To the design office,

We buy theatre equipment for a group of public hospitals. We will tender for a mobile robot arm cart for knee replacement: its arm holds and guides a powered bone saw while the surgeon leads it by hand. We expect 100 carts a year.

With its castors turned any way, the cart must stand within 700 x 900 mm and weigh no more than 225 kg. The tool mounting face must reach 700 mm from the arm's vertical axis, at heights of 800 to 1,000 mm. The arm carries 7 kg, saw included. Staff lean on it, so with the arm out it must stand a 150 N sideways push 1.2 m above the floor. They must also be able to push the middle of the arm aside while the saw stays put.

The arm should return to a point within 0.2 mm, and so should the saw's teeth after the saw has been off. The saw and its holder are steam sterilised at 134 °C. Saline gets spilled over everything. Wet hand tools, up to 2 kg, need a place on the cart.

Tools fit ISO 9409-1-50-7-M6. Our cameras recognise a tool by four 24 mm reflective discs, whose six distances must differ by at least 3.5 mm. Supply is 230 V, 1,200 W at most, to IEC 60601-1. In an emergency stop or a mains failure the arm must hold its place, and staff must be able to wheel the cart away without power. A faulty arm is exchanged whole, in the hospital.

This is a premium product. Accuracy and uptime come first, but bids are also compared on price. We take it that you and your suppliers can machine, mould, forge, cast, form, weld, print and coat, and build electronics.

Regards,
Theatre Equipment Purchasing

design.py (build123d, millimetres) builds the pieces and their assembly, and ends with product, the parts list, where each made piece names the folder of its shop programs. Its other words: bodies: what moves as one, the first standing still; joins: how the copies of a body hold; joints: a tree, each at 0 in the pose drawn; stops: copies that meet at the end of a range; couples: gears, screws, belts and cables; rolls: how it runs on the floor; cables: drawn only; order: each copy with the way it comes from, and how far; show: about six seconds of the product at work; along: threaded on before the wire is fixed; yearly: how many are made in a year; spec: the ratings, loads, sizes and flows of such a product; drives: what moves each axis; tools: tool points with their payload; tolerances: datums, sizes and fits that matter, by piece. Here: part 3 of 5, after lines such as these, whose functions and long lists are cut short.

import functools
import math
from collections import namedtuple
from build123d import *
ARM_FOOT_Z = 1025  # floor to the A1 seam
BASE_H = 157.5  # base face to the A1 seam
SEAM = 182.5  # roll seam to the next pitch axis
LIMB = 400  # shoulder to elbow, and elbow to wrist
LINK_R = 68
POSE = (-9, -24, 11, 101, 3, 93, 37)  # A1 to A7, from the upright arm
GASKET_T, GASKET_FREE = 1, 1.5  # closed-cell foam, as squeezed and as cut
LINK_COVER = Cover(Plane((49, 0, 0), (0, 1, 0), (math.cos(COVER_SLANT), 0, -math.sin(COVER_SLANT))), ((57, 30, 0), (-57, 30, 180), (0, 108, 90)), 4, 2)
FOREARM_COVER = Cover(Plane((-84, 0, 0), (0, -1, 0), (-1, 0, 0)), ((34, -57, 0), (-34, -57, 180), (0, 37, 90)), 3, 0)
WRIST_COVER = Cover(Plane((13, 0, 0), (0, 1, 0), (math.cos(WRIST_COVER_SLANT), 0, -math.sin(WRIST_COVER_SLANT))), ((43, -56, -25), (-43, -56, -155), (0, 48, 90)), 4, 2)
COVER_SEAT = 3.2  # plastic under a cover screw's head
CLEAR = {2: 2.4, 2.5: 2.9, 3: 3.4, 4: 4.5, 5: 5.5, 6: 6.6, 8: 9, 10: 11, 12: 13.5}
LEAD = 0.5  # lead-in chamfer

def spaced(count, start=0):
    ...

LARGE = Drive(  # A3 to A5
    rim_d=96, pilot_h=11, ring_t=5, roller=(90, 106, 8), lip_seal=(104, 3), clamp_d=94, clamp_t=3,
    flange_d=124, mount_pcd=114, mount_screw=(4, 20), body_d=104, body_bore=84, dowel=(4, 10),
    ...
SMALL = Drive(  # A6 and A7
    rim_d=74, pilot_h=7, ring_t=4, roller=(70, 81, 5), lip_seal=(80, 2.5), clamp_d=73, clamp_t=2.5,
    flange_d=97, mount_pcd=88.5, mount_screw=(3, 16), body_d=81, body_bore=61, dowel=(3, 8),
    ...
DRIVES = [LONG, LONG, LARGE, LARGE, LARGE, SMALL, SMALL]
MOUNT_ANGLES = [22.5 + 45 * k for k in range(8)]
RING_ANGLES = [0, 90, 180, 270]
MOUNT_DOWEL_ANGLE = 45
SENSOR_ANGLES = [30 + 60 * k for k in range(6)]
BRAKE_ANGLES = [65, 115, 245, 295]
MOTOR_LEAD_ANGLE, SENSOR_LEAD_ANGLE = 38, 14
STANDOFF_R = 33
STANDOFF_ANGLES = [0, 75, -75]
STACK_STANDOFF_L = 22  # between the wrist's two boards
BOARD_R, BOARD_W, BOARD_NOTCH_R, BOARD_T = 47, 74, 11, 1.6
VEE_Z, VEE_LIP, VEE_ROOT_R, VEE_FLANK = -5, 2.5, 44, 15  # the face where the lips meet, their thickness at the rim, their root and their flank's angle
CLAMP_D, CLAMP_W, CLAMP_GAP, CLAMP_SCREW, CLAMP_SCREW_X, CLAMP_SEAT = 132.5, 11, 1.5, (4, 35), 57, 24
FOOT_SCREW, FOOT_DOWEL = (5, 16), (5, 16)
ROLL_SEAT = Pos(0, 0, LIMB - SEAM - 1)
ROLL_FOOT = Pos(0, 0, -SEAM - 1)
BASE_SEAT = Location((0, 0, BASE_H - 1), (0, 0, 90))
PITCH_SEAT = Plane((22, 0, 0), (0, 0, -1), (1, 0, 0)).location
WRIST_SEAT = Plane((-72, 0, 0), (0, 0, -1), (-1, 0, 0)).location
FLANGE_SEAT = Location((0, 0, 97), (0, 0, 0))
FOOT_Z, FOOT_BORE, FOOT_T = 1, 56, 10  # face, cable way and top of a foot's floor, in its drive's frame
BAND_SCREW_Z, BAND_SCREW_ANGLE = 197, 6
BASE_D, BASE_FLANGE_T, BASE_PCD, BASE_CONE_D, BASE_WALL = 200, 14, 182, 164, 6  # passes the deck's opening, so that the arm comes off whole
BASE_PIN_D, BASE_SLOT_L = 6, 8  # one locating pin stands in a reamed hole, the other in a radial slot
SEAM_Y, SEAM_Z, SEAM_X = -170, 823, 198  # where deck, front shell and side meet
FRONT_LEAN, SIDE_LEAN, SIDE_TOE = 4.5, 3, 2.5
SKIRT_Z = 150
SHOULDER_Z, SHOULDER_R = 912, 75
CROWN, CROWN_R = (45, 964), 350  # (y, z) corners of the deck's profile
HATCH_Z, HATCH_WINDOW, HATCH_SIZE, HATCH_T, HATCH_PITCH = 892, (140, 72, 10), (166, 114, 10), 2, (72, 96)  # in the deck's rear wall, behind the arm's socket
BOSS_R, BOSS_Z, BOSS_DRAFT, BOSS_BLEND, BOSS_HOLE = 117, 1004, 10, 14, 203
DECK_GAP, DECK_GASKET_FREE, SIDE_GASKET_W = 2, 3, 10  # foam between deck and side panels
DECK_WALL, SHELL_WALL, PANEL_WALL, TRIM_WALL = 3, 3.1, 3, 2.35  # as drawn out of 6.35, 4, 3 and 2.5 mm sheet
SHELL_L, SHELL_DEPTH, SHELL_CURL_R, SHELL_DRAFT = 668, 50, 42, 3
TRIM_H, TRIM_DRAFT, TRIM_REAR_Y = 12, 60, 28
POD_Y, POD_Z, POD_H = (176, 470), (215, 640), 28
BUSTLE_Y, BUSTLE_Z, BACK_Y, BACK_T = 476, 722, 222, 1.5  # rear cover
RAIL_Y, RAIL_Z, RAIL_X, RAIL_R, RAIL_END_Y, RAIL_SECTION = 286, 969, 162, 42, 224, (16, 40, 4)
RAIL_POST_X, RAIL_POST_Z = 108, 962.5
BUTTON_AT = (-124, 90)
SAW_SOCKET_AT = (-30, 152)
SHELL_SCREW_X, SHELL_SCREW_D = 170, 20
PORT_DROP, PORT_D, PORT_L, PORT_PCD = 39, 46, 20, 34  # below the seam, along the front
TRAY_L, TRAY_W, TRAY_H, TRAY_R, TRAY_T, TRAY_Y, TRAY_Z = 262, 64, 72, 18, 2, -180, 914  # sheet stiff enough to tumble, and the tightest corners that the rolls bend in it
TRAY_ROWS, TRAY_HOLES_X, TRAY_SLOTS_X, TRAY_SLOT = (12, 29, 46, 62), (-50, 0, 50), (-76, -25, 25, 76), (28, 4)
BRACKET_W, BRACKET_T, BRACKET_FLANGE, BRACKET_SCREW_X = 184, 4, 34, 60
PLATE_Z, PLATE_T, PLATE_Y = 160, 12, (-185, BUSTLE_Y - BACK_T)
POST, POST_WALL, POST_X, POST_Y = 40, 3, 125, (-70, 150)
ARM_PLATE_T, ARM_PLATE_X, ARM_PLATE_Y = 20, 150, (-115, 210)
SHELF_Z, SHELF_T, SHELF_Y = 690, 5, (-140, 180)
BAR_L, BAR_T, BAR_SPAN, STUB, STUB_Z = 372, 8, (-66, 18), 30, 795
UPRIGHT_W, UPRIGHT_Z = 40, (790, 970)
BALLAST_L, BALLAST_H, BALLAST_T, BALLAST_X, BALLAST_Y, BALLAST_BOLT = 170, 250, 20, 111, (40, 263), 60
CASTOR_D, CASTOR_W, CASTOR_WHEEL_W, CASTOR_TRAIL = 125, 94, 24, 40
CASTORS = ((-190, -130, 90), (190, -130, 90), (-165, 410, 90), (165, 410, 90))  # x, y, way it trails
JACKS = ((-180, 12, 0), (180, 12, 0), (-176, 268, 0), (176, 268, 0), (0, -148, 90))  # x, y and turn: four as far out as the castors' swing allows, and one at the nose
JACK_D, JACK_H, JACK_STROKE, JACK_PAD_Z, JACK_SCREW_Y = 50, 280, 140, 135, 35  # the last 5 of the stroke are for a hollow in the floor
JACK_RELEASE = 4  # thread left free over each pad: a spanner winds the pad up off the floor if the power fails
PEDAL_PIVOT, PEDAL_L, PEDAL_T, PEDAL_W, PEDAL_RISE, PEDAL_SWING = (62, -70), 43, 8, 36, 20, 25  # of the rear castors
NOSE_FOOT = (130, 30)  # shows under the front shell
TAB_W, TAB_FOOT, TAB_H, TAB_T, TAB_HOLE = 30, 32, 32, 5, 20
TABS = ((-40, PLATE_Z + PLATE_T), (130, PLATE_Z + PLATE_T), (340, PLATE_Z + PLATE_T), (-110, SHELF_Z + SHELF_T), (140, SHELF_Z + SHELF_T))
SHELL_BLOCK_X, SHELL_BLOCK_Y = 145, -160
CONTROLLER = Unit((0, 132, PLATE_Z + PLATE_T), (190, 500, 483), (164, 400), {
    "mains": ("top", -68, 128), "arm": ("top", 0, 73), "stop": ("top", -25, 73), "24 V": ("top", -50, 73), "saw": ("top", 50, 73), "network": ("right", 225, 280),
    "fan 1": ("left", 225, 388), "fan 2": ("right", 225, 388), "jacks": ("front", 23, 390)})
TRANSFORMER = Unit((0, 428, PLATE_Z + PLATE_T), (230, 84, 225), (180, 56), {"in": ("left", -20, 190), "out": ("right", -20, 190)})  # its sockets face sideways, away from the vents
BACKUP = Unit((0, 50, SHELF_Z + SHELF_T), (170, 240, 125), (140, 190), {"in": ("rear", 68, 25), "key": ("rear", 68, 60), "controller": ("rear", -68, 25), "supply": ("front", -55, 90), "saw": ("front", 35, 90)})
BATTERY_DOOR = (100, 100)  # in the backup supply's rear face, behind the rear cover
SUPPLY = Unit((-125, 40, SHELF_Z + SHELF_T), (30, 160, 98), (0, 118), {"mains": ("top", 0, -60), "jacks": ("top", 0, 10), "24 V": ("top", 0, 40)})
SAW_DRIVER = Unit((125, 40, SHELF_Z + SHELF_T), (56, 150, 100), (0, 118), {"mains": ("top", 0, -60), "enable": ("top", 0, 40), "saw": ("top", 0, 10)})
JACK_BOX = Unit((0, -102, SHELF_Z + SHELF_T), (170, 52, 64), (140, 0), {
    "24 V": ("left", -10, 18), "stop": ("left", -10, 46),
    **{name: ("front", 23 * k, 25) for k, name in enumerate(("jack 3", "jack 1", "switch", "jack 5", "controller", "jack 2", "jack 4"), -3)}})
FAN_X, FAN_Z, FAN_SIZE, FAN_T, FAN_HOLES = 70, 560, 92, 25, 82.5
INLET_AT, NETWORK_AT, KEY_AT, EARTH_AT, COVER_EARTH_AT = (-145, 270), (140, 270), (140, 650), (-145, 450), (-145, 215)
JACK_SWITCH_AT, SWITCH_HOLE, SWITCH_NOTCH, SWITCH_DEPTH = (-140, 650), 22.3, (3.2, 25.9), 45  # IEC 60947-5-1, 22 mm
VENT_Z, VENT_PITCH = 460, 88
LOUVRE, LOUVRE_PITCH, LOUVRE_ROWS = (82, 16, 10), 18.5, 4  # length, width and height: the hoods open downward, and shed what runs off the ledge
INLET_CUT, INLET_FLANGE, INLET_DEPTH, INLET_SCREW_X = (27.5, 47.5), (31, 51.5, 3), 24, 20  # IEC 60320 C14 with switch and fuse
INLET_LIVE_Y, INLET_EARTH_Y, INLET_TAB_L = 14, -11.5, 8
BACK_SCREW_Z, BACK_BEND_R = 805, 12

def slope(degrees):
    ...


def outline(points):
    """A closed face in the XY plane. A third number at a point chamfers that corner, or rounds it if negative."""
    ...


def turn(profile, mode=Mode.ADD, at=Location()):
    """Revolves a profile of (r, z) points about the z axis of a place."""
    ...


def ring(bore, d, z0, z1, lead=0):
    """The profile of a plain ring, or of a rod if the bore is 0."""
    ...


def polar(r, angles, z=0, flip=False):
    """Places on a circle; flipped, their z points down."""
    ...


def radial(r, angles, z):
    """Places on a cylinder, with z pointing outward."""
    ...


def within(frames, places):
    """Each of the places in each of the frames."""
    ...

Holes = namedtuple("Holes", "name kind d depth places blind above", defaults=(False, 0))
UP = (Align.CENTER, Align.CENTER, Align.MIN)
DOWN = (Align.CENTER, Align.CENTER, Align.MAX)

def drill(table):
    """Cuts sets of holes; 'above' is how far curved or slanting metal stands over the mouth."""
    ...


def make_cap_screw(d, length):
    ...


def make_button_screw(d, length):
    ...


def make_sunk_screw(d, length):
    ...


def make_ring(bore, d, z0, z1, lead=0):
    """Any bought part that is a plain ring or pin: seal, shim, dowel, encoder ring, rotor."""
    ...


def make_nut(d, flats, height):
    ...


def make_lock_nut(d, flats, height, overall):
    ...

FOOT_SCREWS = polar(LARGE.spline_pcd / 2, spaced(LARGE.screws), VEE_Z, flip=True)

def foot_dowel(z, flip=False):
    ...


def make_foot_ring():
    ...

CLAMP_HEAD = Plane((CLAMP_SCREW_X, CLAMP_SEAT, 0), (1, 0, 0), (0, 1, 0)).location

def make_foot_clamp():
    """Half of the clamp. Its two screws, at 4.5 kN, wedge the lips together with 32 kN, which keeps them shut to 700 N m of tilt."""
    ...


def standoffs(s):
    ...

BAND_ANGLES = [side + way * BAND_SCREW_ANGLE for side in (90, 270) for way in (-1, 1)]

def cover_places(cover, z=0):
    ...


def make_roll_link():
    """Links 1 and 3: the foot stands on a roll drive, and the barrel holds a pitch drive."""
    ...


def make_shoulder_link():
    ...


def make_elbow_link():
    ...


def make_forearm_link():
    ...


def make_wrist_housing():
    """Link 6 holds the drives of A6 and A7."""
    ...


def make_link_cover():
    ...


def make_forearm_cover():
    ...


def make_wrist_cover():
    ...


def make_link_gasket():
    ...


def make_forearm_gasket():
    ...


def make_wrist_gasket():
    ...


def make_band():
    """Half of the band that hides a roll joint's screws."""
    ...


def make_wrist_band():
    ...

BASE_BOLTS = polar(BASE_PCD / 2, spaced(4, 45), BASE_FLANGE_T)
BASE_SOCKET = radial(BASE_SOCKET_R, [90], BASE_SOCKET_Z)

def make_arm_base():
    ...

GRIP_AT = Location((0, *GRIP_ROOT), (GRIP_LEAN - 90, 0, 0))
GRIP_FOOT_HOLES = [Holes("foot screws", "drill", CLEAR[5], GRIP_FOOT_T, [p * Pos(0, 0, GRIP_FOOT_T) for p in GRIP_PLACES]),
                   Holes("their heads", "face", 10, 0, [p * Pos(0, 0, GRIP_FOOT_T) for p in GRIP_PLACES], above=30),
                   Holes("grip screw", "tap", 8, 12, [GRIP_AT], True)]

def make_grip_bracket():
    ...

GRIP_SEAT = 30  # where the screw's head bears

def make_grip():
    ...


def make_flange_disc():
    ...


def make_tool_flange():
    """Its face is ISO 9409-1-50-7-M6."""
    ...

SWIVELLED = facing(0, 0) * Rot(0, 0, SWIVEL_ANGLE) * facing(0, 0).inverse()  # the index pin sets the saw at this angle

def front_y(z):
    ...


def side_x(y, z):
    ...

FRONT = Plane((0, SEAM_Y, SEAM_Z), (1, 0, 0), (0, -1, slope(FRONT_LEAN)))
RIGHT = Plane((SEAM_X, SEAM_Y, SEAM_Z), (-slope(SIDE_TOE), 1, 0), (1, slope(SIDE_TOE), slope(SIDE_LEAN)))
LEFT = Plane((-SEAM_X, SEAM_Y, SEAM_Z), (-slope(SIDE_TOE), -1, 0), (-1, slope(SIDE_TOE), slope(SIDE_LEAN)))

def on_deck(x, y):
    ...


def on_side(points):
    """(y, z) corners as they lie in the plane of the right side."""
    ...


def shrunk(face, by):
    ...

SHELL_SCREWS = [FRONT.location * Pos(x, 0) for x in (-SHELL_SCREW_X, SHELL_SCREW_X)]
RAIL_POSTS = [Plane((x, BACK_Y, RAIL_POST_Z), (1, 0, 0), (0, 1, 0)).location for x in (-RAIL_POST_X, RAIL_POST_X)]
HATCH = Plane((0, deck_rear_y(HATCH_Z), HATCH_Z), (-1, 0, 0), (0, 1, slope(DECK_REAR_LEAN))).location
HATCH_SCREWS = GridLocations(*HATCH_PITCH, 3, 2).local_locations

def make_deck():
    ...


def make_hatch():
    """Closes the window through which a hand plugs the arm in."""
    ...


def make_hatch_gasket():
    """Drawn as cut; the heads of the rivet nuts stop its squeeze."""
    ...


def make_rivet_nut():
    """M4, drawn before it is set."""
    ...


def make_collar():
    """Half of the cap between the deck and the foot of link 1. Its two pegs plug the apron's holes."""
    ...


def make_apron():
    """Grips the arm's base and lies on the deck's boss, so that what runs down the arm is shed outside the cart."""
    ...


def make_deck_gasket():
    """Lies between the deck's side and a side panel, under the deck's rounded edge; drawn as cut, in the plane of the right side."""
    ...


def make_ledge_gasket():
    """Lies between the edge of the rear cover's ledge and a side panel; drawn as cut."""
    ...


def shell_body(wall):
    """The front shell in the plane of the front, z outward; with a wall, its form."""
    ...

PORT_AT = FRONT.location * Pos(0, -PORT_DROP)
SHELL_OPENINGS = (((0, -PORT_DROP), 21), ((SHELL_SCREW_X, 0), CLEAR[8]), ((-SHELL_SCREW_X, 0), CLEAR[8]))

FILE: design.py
def make_front_shell():
    with BuildPart() as shell:
        add(shell_body(0))
        add(shell_body(SHELL_WALL), mode=Mode.SUBTRACT)
        split(bisect_by=Plane.XY.offset(-SHELL_DEPTH), keep=Keep.TOP)
        split(bisect_by=Plane.XZ.offset(0.5), keep=Keep.TOP)
        for at, d in SHELL_OPENINGS:
            with Locations(at):
                Cylinder(d / 2, 20, mode=Mode.SUBTRACT)
    return shell.part


def make_shell_block():
    """Bonded into the front shell and screwed down on the base plate."""
    floor, inner = PLATE_Z + PLATE_T, SHELL_WALL / math.cos(math.radians(FRONT_LEAN))
    with BuildPart() as block:
        extrude(Plane.YZ * outline([(SHELL_BLOCK_Y + 9, floor), (SHELL_BLOCK_Y + 9, floor + 24), (front_y(260) + 12, 260), (front_y(260) + inner, 260), (front_y(212) + inner, 212), (PLATE_Y[0] + 5, floor)]), 12, both=True)
        drill([Holes("pilot", "drill", 3.3, 18, [Pos(0, SHELL_BLOCK_Y, floor) * Rot(180, 0, 0)])])
    return block.part


def make_shell_screw():
    with BuildPart() as screw:
        turn([(0, -12), (4, -12), (4, 0), (SHELL_SCREW_D / 2, 0), (SHELL_SCREW_D / 2, 3, 1), (0, 3)])
        with Locations((0, 0, 3)):
            Box(SHELL_SCREW_D, 2, 3, mode=Mode.SUBTRACT)
    return screw.part


# The edge that side panel and side band share, from below the rail's end up, forward and down: (y, z, -radius).
SIDE_EDGE = [(280, 830, -40), (280, 994, -50), (195, 994, -150), (CROWN[0], CROWN[1] + 3, -500), (front_y(SHOULDER_Z) - 3, SHOULDER_Z + 3, -SHOULDER_R - 3), (front_y(SKIRT_Z + 8) - 3, SKIRT_Z + 8, -50)]
PANEL_CORNERS = [*SIDE_EDGE, (BUSTLE_Y + 8, SKIRT_Z + 8, -20), (BUSTLE_Y + 8, BUSTLE_Z + 8, -30), (BACK_Y - 2, BUSTLE_Z + 8, -12), (BACK_Y - 2, 815, -12)]
TRIM_CORNERS = [*SIDE_EDGE, (TRIM_REAR_Y, SKIRT_Z + 8, -30), (TRIM_REAR_Y, 790, -110)]
POD_CORNERS = [(POD_Y[0], POD_Z[0], -40), (POD_Y[1], POD_Z[0], -40), (POD_Y[1], POD_Z[1], -40), (POD_Y[0], POD_Z[1], -40)]


def tab_place(y, z, way):
    return Location((way * side_x(y, z), y, z), (0, 0, SIDE_TOE if way > 0 else 180 - SIDE_TOE))


TAB_SCREW = Rot(0, -SIDE_LEAN, 0) * Pos(0, 0, TAB_HOLE) * Rot(0, 90, 0)
PANEL_SCREWS = [tuple(RIGHT.to_local_coords((tab_place(y, z, 1) * TAB_SCREW).position))[:2] for y, z in TABS]


def mound(corners, height, draft_angle, edge_r, wall):
    """A drafted, rounded swelling on the side's plane; with a wall, its inside."""
    with BuildPart() as part:
        extrude(shrunk(outline(on_side(corners)), wall / math.cos(math.radians(draft_angle))), height - wall, taper=draft_angle)
        fillet(part.faces().sort_by(Axis.Z)[-1].edges(), edge_r - wall)
    return part.part


@functools.cache
def make_right_panel():
    """Closes the side; its pod gives room to the equipment at the rear."""
    with BuildPart() as panel:
        extrude(outline(on_side(PANEL_CORNERS)), PANEL_WALL)
        add(mound(POD_CORNERS, POD_H, 12, 10, 0))
        add(mound(POD_CORNERS, POD_H, 12, 10, PANEL_WALL), mode=Mode.SUBTRACT)
        with Locations(*PANEL_SCREWS):
            Hole(3)
    return panel.part


def make_left_panel():
    with BuildPart() as panel:
        add(mirror(make_right_panel(), Plane.YZ, mode=Mode.PRIVATE))
    return panel.part


def key_holes(hand):
    return [Holes("for the key", "drill", 5, TRIM_WALL + 1, [Pos(hand * x, y, TRIM_H) for (x, y), (along, _) in zip(PANEL_SCREWS, TABS) if along < TRIM_REAR_Y])]


@functools.cache
def make_right_trim():
    """The grey band that runs up the side and into the push rail. It keeps the panel's two front screws captive."""
    with BuildPart() as trim:
        add(mound(TRIM_CORNERS, TRIM_H, TRIM_DRAFT, 20, 0))
        add(mound(TRIM_CORNERS, TRIM_H, TRIM_DRAFT, 20, TRIM_WALL), mode=Mode.SUBTRACT)
        drill(key_holes(1))
    return trim.part


def make_left_trim():
    with BuildPart() as trim:
        add(mirror(make_right_trim(), Plane.YZ, mode=Mode.PRIVATE))
    return trim.part


RAIL_HOLES = [Holes("screws", "sink", 8, RAIL_SECTION[0], [p * Pos(0, 0, RAIL_Y + RAIL_SECTION[0] / 2 - BACK_Y) for p in RAIL_POSTS])]
RAIL_POST_PROFILE = ring(CLEAR[8], 16, 0, RAIL_Y - RAIL_SECTION[0] / 2 - BACK_Y, LEAD)


def make_rail():
    with BuildPart() as rail:
        with BuildLine(Plane.XY.offset(RAIL_Z)):
            FilletPolyline((-RAIL_X, RAIL_END_Y), (-RAIL_X, RAIL_Y), (RAIL_X, RAIL_Y), (RAIL_X, RAIL_END_Y), radius=RAIL_R)
        with BuildSketch(Plane((-RAIL_X, RAIL_END_Y, RAIL_Z), (1, 0, 0), (0, 1, 0))):
            RectangleRounded(*RAIL_SECTION)
        sweep()
        drill(RAIL_HOLES)
    return rail.part


def make_rail_post():
    with BuildPart() as post:
        turn(RAIL_POST_PROFILE)
    return post.part


# In the rear cover's lower wall, as (x, z): round holes by their diameter, and the lowest louvre of each column.
BACK_HOLES = {CLEAR[3]: [(INLET_AT[0] + way * INLET_SCREW_X, INLET_AT[1]) for way in (-1, 1)],
              CLEAR[4]: [(x + a * FAN_HOLES / 2, FAN_Z + b * FAN_HOLES / 2) for x in (-FAN_X, FAN_X) for a in (-1, 1) for b in (-1, 1)],
              CLEAR[5]: [COVER_EARTH_AT, *[(x, PLATE_Z + PLATE_T / 2) for x in (-RAIL_POST_X, RAIL_POST_X)]], 16.5: [NETWORK_AT, KEY_AT], SWITCH_HOLE: [JACK_SWITCH_AT]}
LOUVRE_COLUMNS = [(x, z - (LOUVRE_ROWS - 1) * LOUVRE_PITCH / 2) for x, z in ((-VENT_PITCH, VENT_Z), (0, VENT_Z), (VENT_PITCH, VENT_Z), (-FAN_X, FAN_Z), (FAN_X, FAN_Z))]
SWITCH_NOTCH_AT = (JACK_SWITCH_AT[0], JACK_SWITCH_AT[1] + SWITCH_NOTCH[1] / 4)


def back_cutouts():
    with BuildSketch() as cut:
        for d, spots in BACK_HOLES.items():
            with Locations(*spots):
                Circle(d / 2)
        with Locations(INLET_AT):
            RectangleRounded(*INLET_CUT, 1)
        with Locations(SWITCH_NOTCH_AT):
            Rectangle(SWITCH_NOTCH[0], SWITCH_NOTCH[1] / 2)
    return cut.sketch


def louvre():
    """What lies under a hood's face, on a wall at z = 0; its mouth looks to -y."""
    length, width, height = LOUVRE
    with BuildPart() as hood:
        extrude(Plane.YZ * outline([(-width / 2, -BACK_T), (width / 2, -BACK_T), (width / 2, 0), (-width / 2, height)]), length / 2, both=True)
        for way in (-1, 1):
            split(bisect_by=Plane((way * length / 2, 0, 0), z_dir=(way, 0, 1)), keep=Keep.BOTTOM)
    return hood.part


def on_back(x, z, y=BUSTLE_Y):
    return Plane((x, y, z), (-1, 0, 0), (0, 1, 0)).location

BACK_SCREWS = [on_back(x, z, y) for y, z in ((BACK_Y + BACK_T, BACK_SCREW_Z), (BUSTLE_Y, PLATE_Z + PLATE_T / 2)) for x in (-RAIL_POST_X, RAIL_POST_X)]


def make_rear_cover():
    t, r, top, low, hood = BACK_T, BACK_BEND_R, SEAM_Z - 2, SKIRT_Z + 6, louvre()
    louvres = [on_back(x, z + k * LOUVRE_PITCH) for x, z in LOUVRE_COLUMNS for k in range(LOUVRE_ROWS)]
    with BuildPart() as cover:
        extrude(Plane.YZ * outline([(BACK_Y, top), (BACK_Y, BUSTLE_Z - t, -r - t), (BUSTLE_Y - t, BUSTLE_Z - t, -r), (BUSTLE_Y - t, low),
                                    (BUSTLE_Y, low), (BUSTLE_Y, BUSTLE_Z, -r - t), (BACK_Y + t, BUSTLE_Z, -r), (BACK_Y + t, top)]), 250, both=True)
        for side in (LEFT, RIGHT):
            split(bisect_by=side.offset(-1), keep=Keep.BOTTOM)
        extrude(Plane.XZ.offset(-BUSTLE_Y) * back_cutouts(), t, dir=(0, -1, 0), mode=Mode.SUBTRACT)
        add([at * hood for at in louvres])
        add([at * Pos(0, 0, -t) * hood for at in louvres], mode=Mode.SUBTRACT)
        drill([Holes("top screws", "drill", CLEAR[5], t, BACK_SCREWS[:2])])
    return cover.part


# ---------------------------------------------------------------- front port and tray
PORT_PROFILE = [(CLEAR[8] / 2, -SHELL_WALL), (10, -SHELL_WALL, LEAD), (10, 0), (PORT_D / 2 - 1, 0, LEAD), (PORT_D / 2 - 1, PORT_L, LEAD), (CLEAR[8] / 2, PORT_L)]
PORT_MARKER = radial(PORT_D / 2 - 1, [270], PORT_L - 6)
PORT_HOLES = [Holes("cap screws", "tap", 3, 9, polar(PORT_PCD / 2, spaced(6), PORT_L), True), Holes("marker", "tap", 3, 5, PORT_MARKER, True)]
PORT_CAP_Z = PORT_L + BRACKET_T
PORT_CAP_PROFILE = ring(14, PORT_D, PORT_CAP_Z, PORT_CAP_Z + 6, LEAD)
PORT_CAP_SCREWS = polar(PORT_PCD / 2, spaced(6), PORT_CAP_Z + 3)
PORT_CAP_HOLES = [Holes("screw heads", "face", 6, 0, PORT_CAP_SCREWS, above=3), Holes("screws", "drill", CLEAR[3], 3, PORT_CAP_SCREWS)]
TRAY_SCREWS = [(x, TRAY_Y + 16) for x in (-BRACKET_SCREW_X, BRACKET_SCREW_X)]
BRACKET_HOLES = [Holes("tray screws", "tap", 4, BRACKET_T, [Pos(x, y, TRAY_Z) for x, y in TRAY_SCREWS]),
                 Holes("cap screws", "drill", CLEAR[3], BRACKET_T, within(PORT_AT, polar(PORT_PCD / 2, spaced(6), PORT_CAP_Z)))]
BRACKET_RISE = 120  # port to where the bracket has its full width


def make_port():
    with BuildPart() as port:
        turn(PORT_PROFILE)
        drill(PORT_HOLES)
    return port.part


def make_port_cap():
    with BuildPart() as cap:
        turn(PORT_CAP_PROFILE)
        drill(PORT_CAP_HOLES)
    return cap.part


def bracket_face(top):
    """The tray bracket's triangle about the port, up to that height."""
    with BuildSketch() as face:
        add(outline([(0, -39, -PORT_D / 2), (BRACKET_W / 2, BRACKET_RISE), (BRACKET_W / 2, top), (-BRACKET_W / 2, top), (-BRACKET_W / 2, BRACKET_RISE)]))
        Circle(7, mode=Mode.SUBTRACT)
        for way in (1, -1):
            for x, y, length in ((36, 89, 40), (30, 103, 26)):
                with Locations(Location((way * x, y), way * 40)):
                    SlotOverall(length, 4, mode=Mode.SUBTRACT)
    return face.sketch


def bracket_y(z, out):
    return front_y(z) - out / math.cos(math.radians(FRONT_LEAN))


def make_tray_bracket():
    t, low, end = BRACKET_T, SEAM_Z - 100, bracket_y(TRAY_Z, PORT_CAP_Z) + BRACKET_FLANGE
    with BuildPart() as bracket:
        extrude(Plane.YZ * outline([(bracket_y(low, PORT_CAP_Z), low), (bracket_y(low, PORT_L), low), (bracket_y(TRAY_Z - t, PORT_L), TRAY_Z - t, -t),
                                    (end, TRAY_Z - t), (end, TRAY_Z), (bracket_y(TRAY_Z, PORT_CAP_Z), TRAY_Z, -2 * t)]), BRACKET_W, both=True)
        extrude(PORT_AT * bracket_face(150), 60, both=True, mode=Mode.INTERSECT)
        drill(BRACKET_HOLES)
    return bracket.part


def tray_cutouts():
    """The pattern of a long wall, as (x, height)."""
    with BuildSketch() as cut:
        with Locations(*[(x, z) for x in TRAY_HOLES_X for z in TRAY_ROWS]):
            Circle(5.5)
        with Locations(*[(x, z) for x in TRAY_SLOTS_X for z in TRAY_ROWS]):
            SlotOverall(*TRAY_SLOT)
    return cut.sketch


def make_tray_wall():
    corner_x, corner_y = TRAY_L / 2 - TRAY_R, TRAY_W / 2 - TRAY_R
    with BuildPart() as wall:
        with BuildSketch():
            RectangleRounded(TRAY_L, TRAY_W, TRAY_R)
            RectangleRounded(TRAY_L - 2 * TRAY_T, TRAY_W - 2 * TRAY_T, TRAY_R - TRAY_T, mode=Mode.SUBTRACT)
        extrude(amount=TRAY_H)
        extrude(Plane.XZ * tray_cutouts(), TRAY_W, both=True, mode=Mode.SUBTRACT)
        with Locations(*[(0, 0, z) for z in TRAY_ROWS]), GridLocations(2 * corner_x + TRAY_R + 1, 2 * corner_y + TRAY_R + 1, 2, 2):
            Box(TRAY_R + 1, TRAY_R + 1, TRAY_SLOT[1], mode=Mode.SUBTRACT)  # slots round the corners
    return wall.part


def make_tray_floor():
    with BuildPart() as floor:
        with BuildSketch():
            RectangleRounded(TRAY_L - 2 * TRAY_T - 0.2, TRAY_W - 2 * TRAY_T - 0.2, TRAY_R - TRAY_T)
            with Locations(*[(x, y - TRAY_Y) for x, y in TRAY_SCREWS]):
                Circle(CLEAR[4] / 2, mode=Mode.SUBTRACT)
            with Locations((0, -12)), GridLocations(50, 0, 5, 1):
                SlotOverall(*TRAY_SLOT, mode=Mode.SUBTRACT)  # drains
        extrude(amount=TRAY_T)
    return floor.part


# ================================================================ cart frame
PLATE_TOP = PLATE_Z + PLATE_T
ARM_PLATE_TOP = ARM_FOOT_Z - BASE_H
POSTS = [(x, y) for y in POST_Y for x in (-POST_X, POST_X)]
BALLASTS = [(way * BALLAST_X, y) for way in (-1, 1) for y in BALLAST_Y]
BALLAST_BOLTS = [(x, y + way * BALLAST_BOLT) for x, y in BALLASTS for way in (-1, 1)]
JACK_AT = [Location((x, y, PLATE_TOP), (0, 0, turned)) for x, y, turned in JACKS]
JACK_SCREWS = [tuple(place.position)[:2] for place in within(JACK_AT, [Pos(0, way * JACK_SCREW_Y) for way in (-1, 1)])]


def unit_screws(unit):
    """Where a box's screws stand, about the middle of its underside."""
    return sorted({(a * unit.screws[0] / 2, b * unit.screws[1] / 2) for a in (-1, 1) for b in (-1, 1)})


def screws_under(*units):
    return [(unit.at[0] + x, unit.at[1] + y) for unit in units for x, y in unit_screws(unit)]


def between_sides(ys, z, gap, corner):
    front, rear = [side_x(y, z) - gap for y in ys]
    return outline([(-front, ys[0], corner), (front, ys[0], corner), (rear, ys[1], -5), (-rear, ys[1], -5)])


BASE_PLATE_HOLES = [Holes("castor stems", "drill", 12.2, PLATE_T, [Pos(x, y, PLATE_T) for x, y, _ in CASTORS]),
                    Holes("equipment and jack screws", "drill", CLEAR[6], PLATE_T, [Pos(x, y, PLATE_T) for x, y in screws_under(CONTROLLER, TRANSFORMER) + JACK_SCREWS]),
                    Holes("shell screws", "drill", CLEAR[4], PLATE_T, [Pos(x, SHELL_BLOCK_Y, PLATE_T) for x in (-SHELL_BLOCK_X, SHELL_BLOCK_X)]),
                    Holes("ballast bolts", "drill", CLEAR[8], PLATE_T, [Pos(x, y, PLATE_T) for x, y in BALLAST_BOLTS]), Holes("earth stud", "tap", 5, PLATE_T, [Pos(*EARTH_AT, PLATE_T)]),
                    Holes("cover screws", "tap", 5, 10, [on_back(x, PLATE_T / 2, PLATE_Y[1]) for x in (-RAIL_POST_X, RAIL_POST_X)], True)]


def base_plate_face():
    with BuildSketch() as face:
        add(between_sides(PLATE_Y, PLATE_TOP, 1.5, 25))
        with Locations(*[jack[:2] for jack in JACKS]):
            Circle(15.5, mode=Mode.SUBTRACT)
    return face.sketch


def make_base_plate():
    with BuildPart() as plate:
        extrude(base_plate_face(), PLATE_T)
        drill(BASE_PLATE_HOLES)
    return plate.part


BALLAST_HOLES = [Holes("bolts", "tap", 8, 16, [on_back(way * BALLAST_BOLT, BALLAST_T / 2, 0) * Rot(180, 0, 0) for way in (-1, 1)], True)]


def make_ballast():
    """Stands on edge beside the controller, and keeps the cart down when the arm reaches out."""
    with BuildPart() as plate:
        with BuildSketch():
            RectangleRounded(BALLAST_L, BALLAST_H, 5, align=(Align.CENTER, Align.MIN))
        extrude(amount=BALLAST_T)
        drill(BALLAST_HOLES)
    return plate.part


POST_L = ARM_PLATE_TOP - ARM_PLATE_T - PLATE_TOP
POST_HOLES = [Holes("vent", "drill", 5, POST_WALL, [on_back(0, 30, POST / 2)])]


def make_post():
    with BuildPart() as post:
        with BuildSketch():
            RectangleRounded(POST, POST, 2 * POST_WALL)
            RectangleRounded(POST - 2 * POST_WALL, POST - 2 * POST_WALL, POST_WALL, mode=Mode.SUBTRACT)
        extrude(amount=POST_L)
        drill(POST_HOLES)
    return post.part


def make_shelf():
    with BuildPart() as shelf:
        with BuildSketch():
            add(between_sides(SHELF_Y, SHELF_Z + SHELF_T, 6, -5))
            with Locations(*POSTS):
                RectangleRounded(POST + 0.4, POST + 0.4, 2 * POST_WALL, mode=Mode.SUBTRACT)
            with Locations(*screws_under(BACKUP, SUPPLY, SAW_DRIVER, JACK_BOX)):
                Circle(CLEAR[5] / 2, mode=Mode.SUBTRACT)
        extrude(amount=SHELF_T)
    return shelf.part


ARM_PLATE_HOLES = [Holes("base bolts", "tap", 8, ARM_PLATE_T, polar(BASE_PCD / 2, spaced(4, 45), ARM_PLATE_T)), Holes("locating pins", "ream", BASE_PIN_D, ARM_PLATE_T, polar(BASE_PCD / 2, (0, 180), ARM_PLATE_T))]


def arm_plate_face():
    with BuildSketch() as face:
        with Locations((0, sum(ARM_PLATE_Y) / 2)):
            RectangleRounded(2 * ARM_PLATE_X, ARM_PLATE_Y[1] - ARM_PLATE_Y[0], 10)
        Circle(50, mode=Mode.SUBTRACT)  # air for the A1 drive
        with Locations((0, ARM_PLATE_Y[1])):
            RectangleRounded(130, 110, 20, mode=Mode.SUBTRACT)  # cable way
    return face.sketch


def make_arm_plate():
    with BuildPart() as plate:
        extrude(arm_plate_face(), ARM_PLATE_T)
        drill(ARM_PLATE_HOLES)
    return plate.part


BAR_HOLES = [Holes("shell screws and port", "tap", 8, BAR_T, [Pos(*at, BAR_T) for at, _ in SHELL_OPENINGS])]
BAR_AT = FRONT.location * Pos(0, 0, -SHELL_WALL - BAR_T)
STUB_L = POST_Y[0] - POST / 2 - bracket_y(STUB_Z, -SHELL_WALL - BAR_T)
UPRIGHT_T = BACK_Y - ARM_PLATE_Y[1]
UPRIGHT_HOLES = [Holes("rail screw", "tap", 8, UPRIGHT_T, [on_back(0, RAIL_POST_Z, UPRIGHT_T)]), Holes("cover screw", "tap", 5, UPRIGHT_T, [on_back(0, BACK_SCREW_Z, UPRIGHT_T)])]
TAB_HOLES = [Holes("panel screw", "tap", 5, TAB_T, [TAB_SCREW])]


def make_front_bar():
    with BuildPart() as bar:
        with BuildSketch():
            with Locations((0, sum(BAR_SPAN) / 2)):
                Rectangle(BAR_L, BAR_SPAN[1] - BAR_SPAN[0])
        extrude(amount=BAR_T)
        drill(BAR_HOLES)
    return bar.part


def make_stub():
    """Runs forward from a post, and is mitred to the front bar."""
    with BuildPart() as stub:
        with BuildSketch(Plane.XZ):
            RectangleRounded(STUB, STUB, 4)
            RectangleRounded(STUB - 4, STUB - 4, 2, mode=Mode.SUBTRACT)
        extrude(amount=STUB_L + 5)
        split(bisect_by=Plane((0, -STUB_L, 0), z_dir=FRONT.z_dir), keep=Keep.BOTTOM)
    return stub.part


def make_upright():
    with BuildPart() as upright:
        with Locations((0, UPRIGHT_T / 2, UPRIGHT_Z[0])):
            Box(UPRIGHT_W, UPRIGHT_T, UPRIGHT_Z[1] - UPRIGHT_Z[0], align=UP)
        drill(UPRIGHT_HOLES)
    return upright.part


def make_tab():
    lean, t = slope(SIDE_LEAN), TAB_T
    inner = t / math.cos(math.radians(SIDE_LEAN))
    with BuildPart() as tab:
        extrude(Plane.XZ * outline([(-TAB_FOOT, 0), (0, 0, -2 * t), (-TAB_H * lean, TAB_H), (-TAB_H * lean - inner + t * lean ** 2, TAB_H - t * lean), (-t * lean - inner, t, -t), (-TAB_FOOT, t)]), TAB_W / 2, both=True)
        drill(TAB_HOLES)
    return tab.part


# ---------------------------------------------------------------- bought parts of the cart
def unit_socket(unit, name):
    """A socket's place on its box, with z pointing out."""
    (face, a, b), (x, y, z) = unit.sockets[name], unit.size
    at, out = {"top": ((a, b, z), (0, 0, 1)), "left": ((-x / 2, a, b), (-1, 0, 0)), "right": ((x / 2, a, b), (1, 0, 0)), "front": ((a, -y / 2, b), (0, -1, 0)), "rear": ((a, y / 2, b), (0, 1, 0))}[face]
    return Plane(at, z_dir=out).location


def make_unit(unit, thread):
    with BuildPart() as box:
        Box(*unit.size, align=UP)
        fillet(box.edges().filter_by(Axis.Z), 3)
        for name in unit.sockets:
            turn([(6, 0), (8, 0), (8, 2), (6, 2)], at=unit_socket(unit, name))
        if unit is BACKUP:
            with BuildSketch(Plane(on_back(0, unit.size[2] / 2, unit.size[1] / 2))):
                RectangleRounded(*BATTERY_DOOR, 4)
            extrude(amount=1.5)
        drill([Holes("feet", "drill", thread, 12, [Pos(x, y) * Rot(180, 0, 0) for x, y in unit_screws(unit)])])
    return box.part


CASTOR_AXLE = Pos(CASTOR_TRAIL, 0, CASTOR_D / 2 - PLATE_Z) * Rot(-90, 0, 0)


def make_castor_stem():
    with BuildPart() as stem:
        turn([(0, -50), (12, -50), (12, -44), (9, -44), (9, -12), (20, -12), (20, 0), (6, 0), (6, 30), (0, 30)])
    return stem.part


def make_castor_hood():
    inner = CASTOR_W / 2 - CASTOR_WHEEL_W - 1
    with BuildPart() as hood:
        turn(ring(0, CASTOR_D - 14, -inner, inner, 3), at=CASTOR_AXLE)
        turn(ring(0, 2 * inner - 1, -100, -12.05, 2))
        turn([(0, -50.05), (12.03, -50.05), (12.03, -43.95), (9.03, -43.95), (9.03, 0), (0, 0)], Mode.SUBTRACT)
        turn(ring(0, 16.06, -30, 30), Mode.SUBTRACT, CASTOR_AXLE)
    return hood.part


PEDAL_AT = Pos(PEDAL_PIVOT[0], 0, PEDAL_PIVOT[1]) * Rot(-90, 0, 0) * Rot(0, 0, -PEDAL_RISE)


def make_locking_castor_hood():
    body = make_castor_hood()
    with BuildPart() as hood:
        add(body)
        with BuildSketch(Plane(PEDAL_AT)):
            for angle in (0, PEDAL_SWING / 2, PEDAL_SWING):
                with Locations(Rot(0, 0, angle)):
                    SlotCenterPoint((PEDAL_L / 2, 0), (PEDAL_L, 0), PEDAL_T + 0.06)
        extrude(amount=PEDAL_W / 2 + 0.1, both=True, mode=Mode.SUBTRACT)
        turn(ring(0, 6.06, -30, 30), Mode.SUBTRACT, PEDAL_AT)
    return hood.part


def make_castor_pedal():
    """Trodden down, it locks wheels and swivel."""
    with BuildPart() as pedal:
        with BuildSketch():
            SlotCenterPoint((PEDAL_L / 2, 0), (PEDAL_L, 0), PEDAL_T)
        extrude(amount=PEDAL_W / 2, both=True)
        Cylinder(3, PEDAL_W + 7)
    return pedal.part


def make_castor_wheels():
    r, out, inner = CASTOR_D / 2, CASTOR_W / 2, CASTOR_W / 2 - CASTOR_WHEEL_W
    half = [(8, inner - 0.95), (16, inner - 0.95), (16, inner), (r, inner, -5), (r, out - 2, -6), (r - 12, out - 2), (r - 14, out - 4), (20, out), (0, out)]
    with BuildPart() as wheels:
        turn([*[(p[0], -p[1], *p[2:]) for p in half[::-1]], *half])
    return wheels.part


def make_jack_body():
    with BuildPart() as jack:
        turn([(15, -PLATE_T - 4), (15, 0), (JACK_D / 2, 0), (JACK_D / 2, JACK_H, 3), (0, JACK_H), (0, JACK_STROKE + 55), (13.05, JACK_STROKE + 55), (13.05, 40), (11.03, 40), (11.03, -PLATE_T - 4)])
        with BuildSketch():
            SlotCenterToCenter(2 * JACK_SCREW_Y, 20, rotation=90)
            Circle(20, mode=Mode.SUBTRACT)
            with GridLocations(0, 2 * JACK_SCREW_Y, 1, 2):
                Circle(3, mode=Mode.SUBTRACT)
        extrude(amount=12)
    return jack.part


JACK_PAD_H = 14
JACK_RAM_END = JACK_PAD_Z + JACK_PAD_H + JACK_RELEASE - PLATE_TOP


def make_jack_ram():
    with BuildPart() as ram:
        turn([(5, JACK_RAM_END), (11, JACK_RAM_END), (11, JACK_STROKE + 40), (13, JACK_STROKE + 40), (13, JACK_STROKE + 55), (0, JACK_STROKE + 55), (0, JACK_RAM_END + 24), (5, JACK_RAM_END + 24)])
    return ram.part


def make_jack_pad():
    with BuildPart() as pad:
        turn([(0, 0), (28, 0, 1), (28, 5), (12, 8), (0, 8)])
        with BuildSketch():
            RegularPolygon(8.5, 6, major_radius=False)
        extrude(amount=JACK_PAD_H)
        Cylinder(5, JACK_PAD_H + 20, align=UP)
    return pad.part


def make_nose_foot():
    with BuildPart() as foot:
        with BuildSketch():
            RectangleRounded(*NOSE_FOOT, 5)
        extrude(amount=8)
        with BuildSketch():
            RegularPolygon(8.5, 6, major_radius=False)
        extrude(amount=JACK_PAD_H)
        Cylinder(5, JACK_PAD_H + 20, align=UP)
    return foot.part


def make_fan():
    with BuildPart() as fan:
        with BuildSketch():
            RectangleRounded(FAN_SIZE, FAN_SIZE, 5)
            Circle(FAN_SIZE / 2 - 2, mode=Mode.SUBTRACT)
            Circle(17)
            with PolarLocations(30, 7):
                Rectangle(32, 2, rotation=15)
            with GridLocations(FAN_HOLES, FAN_HOLES, 2, 2):
                Circle(2.15, mode=Mode.SUBTRACT)
        extrude(amount=-FAN_T)
    return fan.part


INLET_SCREWS = [Pos(way * INLET_SCREW_X, 0, INLET_FLANGE[2]) for way in (-1, 1)]


def make_inlet():
    """IEC 60320 C14 with switch and fuse; its flange seats on the outside of the panel."""
    width, height, thick = INLET_FLANGE
    with BuildPart() as inlet:
        with BuildSketch():
            RectangleRounded(width, height, 2)
            SlotCenterToCenter(2 * INLET_SCREW_X, 10)
        extrude(amount=thick)
        with BuildSketch():
            RectangleRounded(INLET_CUT[0] - 0.4, INLET_CUT[1] - 0.4, 2)
        extrude(amount=-INLET_DEPTH)
        with Locations((0, -13.5, thick)):
            Box(24.6, 16.6, 16.5, align=DOWN, mode=Mode.SUBTRACT)
        with Locations((0, INLET_LIVE_Y, thick)):
            Box(18, 12.6, 2, align=UP)  # rocker
        with Locations((0, INLET_LIVE_Y, -INLET_DEPTH), (0, INLET_EARTH_Y, -INLET_DEPTH)):
            Box(0.8, 4.8, INLET_TAB_L, align=DOWN)
        drill([Holes("screws", "sink", 3, thick, INLET_SCREWS)])
    return inlet.part


def make_panel_socket(length=22):
    with BuildPart() as socket:
        turn([(0, -length), (8, -length), (8, 0), (10, 0), (10, 4, 1), (5, 4), (5, -2), (0, -2)])
    return socket.part


def make_power_key():
    with BuildPart() as key:
        turn([(0, -22), (8, -22), (8, 0), (9.5, 0), (9.5, 2, 1), (6, 2), (4, 1.4), (0, 1.4)])
    return key.part


def make_button_body():
    with BuildPart() as body:
        turn([(0, -46), (11, -46), (11, 0), (13, 0), (13, 2), (5.03, 2), (5.03, -2), (7.03, -2), (7.03, -9), (0, -9)])
    return body.part


def make_button_head():
    with BuildPart() as head:
        turn([(0, -5), (7, -5), (7, -2), (5, -2), (5, 6.5), (13.5, 6.5), (13.5, 4.5), (15, 4.5), (15, 21, -3), (0, 22)])
        with Locations(*polar(16.5, spaced(12), 10)):
            Cylinder(2.2, 12, align=UP, mode=Mode.SUBTRACT)  # flutes
    return head.part


def make_switch_body():
    with BuildPart() as body:
        turn([(0, -SWITCH_DEPTH), (11, -SWITCH_DEPTH), (11, 0), (15, 0), (15, 9, 1.5), (11.53, 9), (11.53, 5.03), (13.03, 5.03), (13.03, 1.97), (0, 1.97)])
        with Locations((0, 11.5)):
            Box(3, 2.4, BACK_T - 0.2, align=DOWN)  # lug in the hole's notch
    return body.part


def make_switch_handle():
    with BuildPart() as handle:
        turn([(0, 2), (13, 2), (13, 5), (11.5, 5), (11.5, 9.5), (0, 9.5)])
        with BuildSketch(Plane.XY.offset(9.5)):
            RectangleRounded(8, 27, 3.5)
        extrude(amount=15.5, taper=3)
    return handle.part


def make_tapping_screw(d, length):
    with BuildPart() as screw:
        turn([(0, -length), (d / 2, -length), (d / 2, 0), (0.95 * d, 0), (0.95 * d, 0.7 * d, 1), (0, 0.7 * d)])
    return screw.part


# ================================================================ places
def limb(start, roll, pitch):
    """The frames of the link before a pitch axis and of the link after it."""
    before = start * Rot(0, 0, roll)
    return before, before * Rot(pitch, 0, 0)


BASE = Pos(0, 0, ARM_PLATE_TOP)
LINK_1, LINK_2 = limb(Pos(0, 0, ARM_FOOT_Z + SEAM), *POSE[0:2])
ELBOW_IN, ELBOW_OUT = limb(LINK_2 * Pos(0, 0, LIMB), *POSE[2:4])
LINK_3, LINK_4 = ELBOW_IN * Rot(0, 0, 180), ELBOW_OUT * Rot(0, 0, 180)
LINK_5, LINK_6 = limb(ELBOW_OUT * Pos(0, 0, LIMB), *POSE[4:6])
FLANGE = LINK_6 * Rot(0, 0, POSE[6])
SAW_FRAME = FLANGE * SWIVELLED
# For A1 to A7: the frame of the drive's housing, and of its output.
HOUSINGS = [BASE * BASE_SEAT, LINK_1 * PITCH_SEAT, LINK_2 * ROLL_SEAT, LINK_3 * PITCH_SEAT, LINK_4 * ROLL_SEAT, LINK_6 * WRIST_SEAT, LINK_6 * FLANGE_SEAT]
OUTPUTS = [LINK_1 * ROLL_FOOT, LINK_2 * PITCH_SEAT, LINK_3 * ROLL_FOOT, LINK_4 * PITCH_SEAT, LINK_5 * ROLL_FOOT, LINK_5 * WRIST_SEAT, FLANGE * FLANGE_SEAT]
LARGE_AT, SMALL_AT, LARGE_OUT, SMALL_OUT = HOUSINGS[:5], HOUSINGS[5:], OUTPUTS[:5], OUTPUTS[5:]
# What lies behind the motor stands further back in the long drives.
LARGE_TAIL, LARGE_OUT_TAIL = [[at * Pos(0, 0, s.z_stack - LARGE.z_stack) for at, s in zip(frames, DRIVES)] for frames in (LARGE_AT, LARGE_OUT)]
ROLL_OUT, PITCH_OUT = LARGE_OUT[::2], LARGE_OUT[1::2]
STACKED = Pos(0, 0, -BOARD_T - STACK_STANDOFF_L)


def board_z(s):
    """The side of a joint board that faces its drive."""
    return standoffs(s)[0].position.Z - s.standoff_l


def board_screws(s):
    return polar(STANDOFF_R, STANDOFF_ANGLES, board_z(s) - BOARD_T, flip=True)


def drive_screws(s):
    """Where each set of a drive's screws bears."""
    return {"ring": polar(s.mount_pcd / 2, RING_ANGLES, -s.pilot_h), "mount": polar(s.mount_pcd / 2, MOUNT_ANGLES, s.z_mount_head),
            "cup": polar(s.cup_pcd / 2, spaced(s.screws), s.z_motor, flip=True), "sensor": polar(s.sensor_pcd / 2, SENSOR_ANGLES, s.z_motor - s.motor_flange_t, flip=True),
            "brake": polar(s.brake_pcd / 2, BRAKE_ANGLES, s.z_brake - s.ear_h, flip=True)}


def lead_bush(s):
    return polar(s.lead_r, [MOTOR_LEAD_ANGLE], s.z_rear)


def gauge_bush(s):
    return polar(s.gauge_lead_r, [SENSOR_LEAD_ANGLE], s.z_motor - s.motor_flange_t)


def dowels(s, housings, outputs):
    return within(housings, polar(s.mount_pcd / 2, [MOUNT_DOWEL_ANGLE], s.z_mount - s.dowel[1] / 2)) + within(outputs, polar(s.dowel_r, [0], -s.dowel[1] / 2 - 0.5))


BOARD_FRAMES = [*zip(LARGE_AT, DRIVES)] + [(SMALL_AT[0], SMALL), (SMALL_AT[0] * STACKED, SMALL)]
BOARDS = [at * Pos(0, 0, board_z(s)) * Rot(180, 0, 0) for at, s in BOARD_FRAMES]
BANDS = within([LINK_2, LINK_4], [Rot(0, 0, 0), Rot(0, 0, 180)])
BAND_SCREWS = within([LINK_2, LINK_4], radial(LINK_R, BAND_ANGLES, BAND_SCREW_Z))
CLAMPS = within(ROLL_OUT, [Location((0, 0, VEE_Z), (0, 0, angle)) for angle in (0, 180)])
ARM_SOCKET, BASE_SOCKET_L = BASE * BASE_SOCKET[0], 12
BALLAST_AT = [Plane((x - BALLAST_T / 2, y, PLATE_TOP), (0, 1, 0), (1, 0, 0)).location for x, y in BALLASTS]
COVER_SEAT_Z = GASKET_T + COVER_SEAT
CASTOR_AT = [Location((x, y, PLATE_Z), (0, 0, way)) for x, y, way in CASTORS]
FREE_CASTORS, LOCKING_CASTORS = CASTOR_AT[:2], CASTOR_AT[2:]
JACK_SWITCH = on_back(*JACK_SWITCH_AT)
JACK_PADS = [Pos(x, y, JACK_PAD_Z) for x, y, _ in JACKS]
TAB_AT = [tab_place(y, z, way) for way in (1, -1) for y, z in TABS]
FAN_AT = [on_back(x, FAN_Z, BUSTLE_Y - BACK_T) for x in (-FAN_X, FAN_X)]
FAN_SCREWS = [(a * FAN_HOLES / 2, b * FAN_HOLES / 2) for a in (-1, 1) for b in (-1, 1)]
INLET = on_back(*INLET_AT)
BUTTON, SAW_SOCKET, NETWORK, KEY = on_deck(*BUTTON_AT), on_deck(*SAW_SOCKET_AT), on_back(*NETWORK_AT), on_back(*KEY_AT)
LEDGE = RIGHT.location * Pos(*on_side([((BACK_Y + BUSTLE_Y) / 2, BUSTLE_Z - 1)])[0])


def on_both_sides(right, thickness):
    """The places of a flat strip on the inside of the right panel and, turned over, of the left one."""
    local = RIGHT.location.inverse() * right
    return [right * Pos(0, 0, -thickness), LEFT.location * Pos(-local.position.X, local.position.Y) * Rot(0, 180, 0)]


EARTH_STUDS = [Pos(*EARTH_AT, PLATE_TOP), on_back(*COVER_EARTH_AT, BUSTLE_Y - BACK_T) * Rot(180, 0, 0)]
TRAY = Pos(0, TRAY_Y, TRAY_Z)


def from_below(spots, z):
    return [Pos(x, y, z) * Rot(180, 0, 0) for x, y in spots]


def copies(part, places):
    return [place * part for place in places]


if __name__ == "__main__":
    assembly = Compound(children=[
        # ---- frame
        Pos(0, 0, PLATE_Z) * make_base_plate(),  # Base plate-1
        *copies(make_post(), [Pos(x, y, PLATE_TOP) for x, y in POSTS]),  # Post
        Pos(0, 0, SHELF_Z) * make_shelf(),  # Shelf-1
        Pos(0, 0, ARM_PLATE_TOP - ARM_PLATE_T) * make_arm_plate(),  # Arm plate-1
        *copies(make_stub(), [Pos(x, y - POST / 2, STUB_Z) for x, y in POSTS[:2]]),  # Stub
        BAR_AT * make_front_bar(),  # Front bar-1
        *copies(make_upright(), [Pos(x, ARM_PLATE_Y[1], 0) for x in (-RAIL_POST_X, RAIL_POST_X)]),  # Upright
        *copies(make_tab(), TAB_AT),  # Tab
        *copies(make_ballast(), BALLAST_AT),  # Ballast
        *copies(make_cap_screw(8, 25), from_below(BALLAST_BOLTS, PLATE_Z)),  # Ballast bolt
        *copies(make_castor_stem(), FREE_CASTORS),  # Castor stem
        *copies(make_castor_hood(), FREE_CASTORS),  # Castor hood
        *copies(make_castor_wheels(), within(FREE_CASTORS, [CASTOR_AXLE])),  # Castor wheels
        *copies(make_castor_stem(), LOCKING_CASTORS),  # Locking castor stem
        *copies(make_locking_castor_hood(), LOCKING_CASTORS),  # Locking castor hood
        *copies(make_castor_wheels(), within(LOCKING_CASTORS, [CASTOR_AXLE])),  # Locking castor wheels
        *copies(make_castor_pedal(), within(LOCKING_CASTORS, [PEDAL_AT])),  # Locking castor pedal
        *copies(make_lock_nut(12, 18, 10.8, 14.4), within(CASTOR_AT, [Pos(0, 0, PLATE_T)])),  # Castor nut
        *copies(make_jack_body(), JACK_AT),  # Jack
        *copies(make_jack_ram(), JACK_AT),  # Jack ram
        *copies(make_jack_pad(), JACK_PADS[:4]),  # Jack pad
        JACK_PADS[4] * make_nose_foot(),  # Nose foot-1
        *copies(make_cap_screw(6, 20), from_below(JACK_SCREWS + screws_under(CONTROLLER, TRANSFORMER), PLATE_Z)),  # Floor screw
        # ---- equipment
        Pos(*CONTROLLER.at) * make_unit(CONTROLLER, 6),  # Controller-1
        Pos(*TRANSFORMER.at) * make_unit(TRANSFORMER, 6),  # Transformer-1
        Pos(*BACKUP.at) * make_unit(BACKUP, 5),  # Backup supply-1
        Pos(*SUPPLY.at) * make_unit(SUPPLY, 5),  # Low voltage supply-1
        Pos(*SAW_DRIVER.at) * make_unit(SAW_DRIVER, 5),  # Saw driver-1
        Pos(*JACK_BOX.at) * make_unit(JACK_BOX, 5),  # Jack box-1
        *copies(make_cap_screw(5, 12), from_below(screws_under(BACKUP, SUPPLY, SAW_DRIVER, JACK_BOX), SHELF_Z)),  # Shelf screw
        EARTH_STUDS[0] * Pos(0, 0, 2) * make_cap_screw(5, 12),  # Earth screw-1
        EARTH_STUDS[1] * Pos(0, 0, -BACK_T) * Rot(180, 0, 0) * make_button_screw(5, 10),  # Cover earth screw-1
        EARTH_STUDS[1] * Pos(0, 0, 2) * make_nut(5, 8, 4.7),  # Cover earth nut-1
        *copies(make_ring(5.3, 10, 0, 1), EARTH_STUDS),  # Toothed washer
        *copies(make_ring(5.3, 11, 1, 2), EARTH_STUDS),  # Earth lug
        # ---- skin of the cart
        Pos() * make_deck(),  # Deck-1

        *copies(make_rivet_nut(), within(HATCH, HATCH_SCREWS)),  # Rivet nut
        HATCH * Pos(0, 0, GASKET_T - GASKET_FREE) * make_hatch_gasket(),  # Hatch gasket-1
        HATCH * Pos(0, 0, GASKET_T) * make_hatch(),  # Hatch-1
        *copies(make_button_screw(4, 16), within(HATCH * Pos(0, 0, GASKET_T + HATCH_T), HATCH_SCREWS)),  # Hatch screw
        *copies(make_collar(), [Rot(0, 0, 0), Rot(0, 0, 180)]),  # Collar
        Pos(0, 0, BOSS_Z) * make_apron(),  # Apron-1
        *copies(make_deck_gasket(), on_both_sides(RIGHT.location, DECK_GASKET_FREE)),  # Deck gasket
        *copies(make_ledge_gasket(), on_both_sides(LEDGE, GASKET_FREE)),  # Ledge gasket
        FRONT.location * make_front_shell(),  # Front shell-1
        *copies(make_shell_block(), [Pos(x, 0, 0) for x in (-SHELL_BLOCK_X, SHELL_BLOCK_X)]),  # Shell block
        *copies(make_tapping_screw(4.2, 25), from_below([(x, SHELL_BLOCK_Y) for x in (-SHELL_BLOCK_X, SHELL_BLOCK_X)], PLATE_Z)),  # Block screw
        *copies(make_shell_screw(), [at * Rot(0, 0, 120) for at in SHELL_SCREWS]),  # Shell screw
        RIGHT.location * make_right_panel(),  # Right panel-1
        LEFT.location * make_left_panel(),  # Left panel-1
        *copies(make_button_screw(5, 8), within(TAB_AT, [TAB_SCREW * Pos(0, 0, PANEL_WALL)])),  # Panel screw
        RIGHT.offset(PANEL_WALL).location * make_right_trim(),  # Right trim-1
        LEFT.offset(PANEL_WALL).location * make_left_trim(),  # Left trim-1
        Pos() * make_rail(),  # Rail-1
        *copies(make_rail_post(), RAIL_POSTS),  # Rail post
        *copies(make_sunk_screw(8, 80), RAIL_HOLES[0].places),  # Rail screw
        Pos() * make_rear_cover(),  # Rear cover-1
        *copies(make_button_screw(5, 10), BACK_SCREWS),  # Rear screw
        *copies(make_fan(), FAN_AT),  # Fan
        *copies(make_button_screw(4, 35), within(FAN_AT, [Pos(x, y, BACK_T) for x, y in FAN_SCREWS])),  # Fan screw
        *copies(make_lock_nut(4, 7, 3.2, 5), within(FAN_AT, from_below(FAN_SCREWS, -FAN_T))),  # Fan nut
        INLET * make_inlet(),  # Mains inlet-1
        *copies(make_sunk_screw(3, 10), within(INLET, INLET_SCREWS)),  # Inlet screw
        *copies(make_lock_nut(3, 5.5, 2.4, 4), within(INLET, from_below([(-INLET_SCREW_X, 0), (INLET_SCREW_X, 0)], -BACK_T))),  # Inlet nut
        NETWORK * make_panel_socket(),  # Network socket-1
        KEY * make_power_key(),  # Power key-1
        SAW_SOCKET * make_panel_socket(),  # Saw socket-1
        *copies(make_nut(16, 19, 3), [at * Pos(0, 0, -wall - 3) for at, wall in ((NETWORK, BACK_T), (KEY, BACK_T), (SAW_SOCKET, DECK_WALL))]),  # Socket nut
        BUTTON * make_button_body(),  # Stop button-1
        BUTTON * make_button_head(),  # Stop head-1
        JACK_SWITCH * make_switch_body(),  # Jack switch-1
        JACK_SWITCH * make_switch_handle(),  # Jack switch handle-1
        *copies(make_nut(22, 27, 4), [at * Pos(0, 0, -wall - 4) for at, wall in ((BUTTON, DECK_WALL), (JACK_SWITCH, BACK_T))]),  # Button nut
        PORT_AT * make_port(),  # Port-1
        PORT_AT * Pos(0, 0, PORT_L) * make_cap_screw(8, 30),  # Port bolt-1
        Pos() * make_tray_bracket(),  # Tray bracket-1
        PORT_AT * make_port_cap(),  # Port cap-1
        *copies(make_cap_screw(3, 12), within(PORT_AT, PORT_CAP_SCREWS)),  # Port screw
        TRAY * make_tray_wall(),  # Tray wall-1
        TRAY * make_tray_floor(),  # Tray floor-1
        *copies(make_button_screw(4, 6), [Pos(x, y, TRAY_Z + TRAY_T) for x, y in TRAY_SCREWS]),  # Tray screw
        # ---- links and covers
        BASE * make_arm_base(),  # Arm base-1
        *copies(make_cap_screw(8, 30), within(BASE, BASE_BOLTS)),  # Base bolt
        *copies(make_ring(0, BASE_PIN_D, 0, 20), within(BASE, polar(BASE_PCD / 2, (0, 180), -10))),  # Base pin
        *copies(make_roll_link(), [LINK_1, LINK_3]),  # Roll link
        LINK_2 * make_shoulder_link(),  # Shoulder link-1
        LINK_4 * make_elbow_link(),  # Elbow link-1
        LINK_5 * make_forearm_link(),  # Forearm link-1
        LINK_6 * make_wrist_housing(),  # Wrist housing-1
        *copies(make_link_gasket(), within([LINK_2, LINK_4], [LINK_COVER.plane.location])),  # Link gasket
        *copies(make_link_cover(), [LINK_2, LINK_4]),  # Link cover
        *copies(make_cap_screw(4, 10), within([LINK_2, LINK_4], cover_places(LINK_COVER, COVER_SEAT_Z))),  # Link cover screw
        *copies(make_forearm_gasket(), within([LINK_5], [FOREARM_COVER.plane.location])),  # Forearm gasket
        *copies(make_forearm_cover(), [LINK_5]),  # Forearm cover
        *copies(make_cap_screw(3, 10), within([LINK_5], cover_places(FOREARM_COVER, COVER_SEAT_Z))),  # Forearm cover screw
        *copies(make_wrist_gasket(), within([LINK_6], [WRIST_COVER.plane.location])),  # Wrist gasket
        *copies(make_wrist_cover(), [LINK_6]),  # Wrist cover
        *copies(make_cap_screw(4, 10), within([LINK_6], cover_places(WRIST_COVER, COVER_SEAT_Z))),  # Wrist cover screw
        *copies(make_band(), BANDS),  # Band
        *copies(make_button_screw(3, 5), BAND_SCREWS),  # Band screw
        LINK_6 * make_wrist_band(),  # Wrist band-1
        *copies(make_foot_ring(), ROLL_OUT),  # Foot ring
        *copies(make_sunk_screw(*FOOT_SCREW), within(ROLL_OUT, FOOT_SCREWS)),  # Foot screw
        *copies(make_ring(0, FOOT_DOWEL[0], 0, FOOT_DOWEL[1]), within(ROLL_OUT, foot_dowel((VEE_Z + FOOT_Z - FOOT_DOWEL[1]) / 2))),  # Foot dowel
        *copies(make_foot_clamp(), CLAMPS),  # Foot clamp
        *copies(make_cap_screw(*CLAMP_SCREW), within(CLAMPS, [CLAMP_HEAD])),  # Clamp screw
        ARM_SOCKET * make_panel_socket(BASE_SOCKET_L),  # Arm socket-1
        LINK_4 * make_grip_bracket(),  # Grip bracket-1
        *copies(make_cap_screw(5, 16), within(LINK_4, GRIP_FOOT_HOLES[0].places)),  # Grip bracket screw
        LINK_4 * GRIP_AT * make_grip(),  # Grip-1
        LINK_4 * GRIP_AT * Pos(0, 0, GRIP_SEAT) * make_cap_screw(8, 40),  # Grip screw-1
        FLANGE * make_flange_disc(),  # Flange disc-1
        FLANGE * make_tool_flange(),  # Tool flange-1
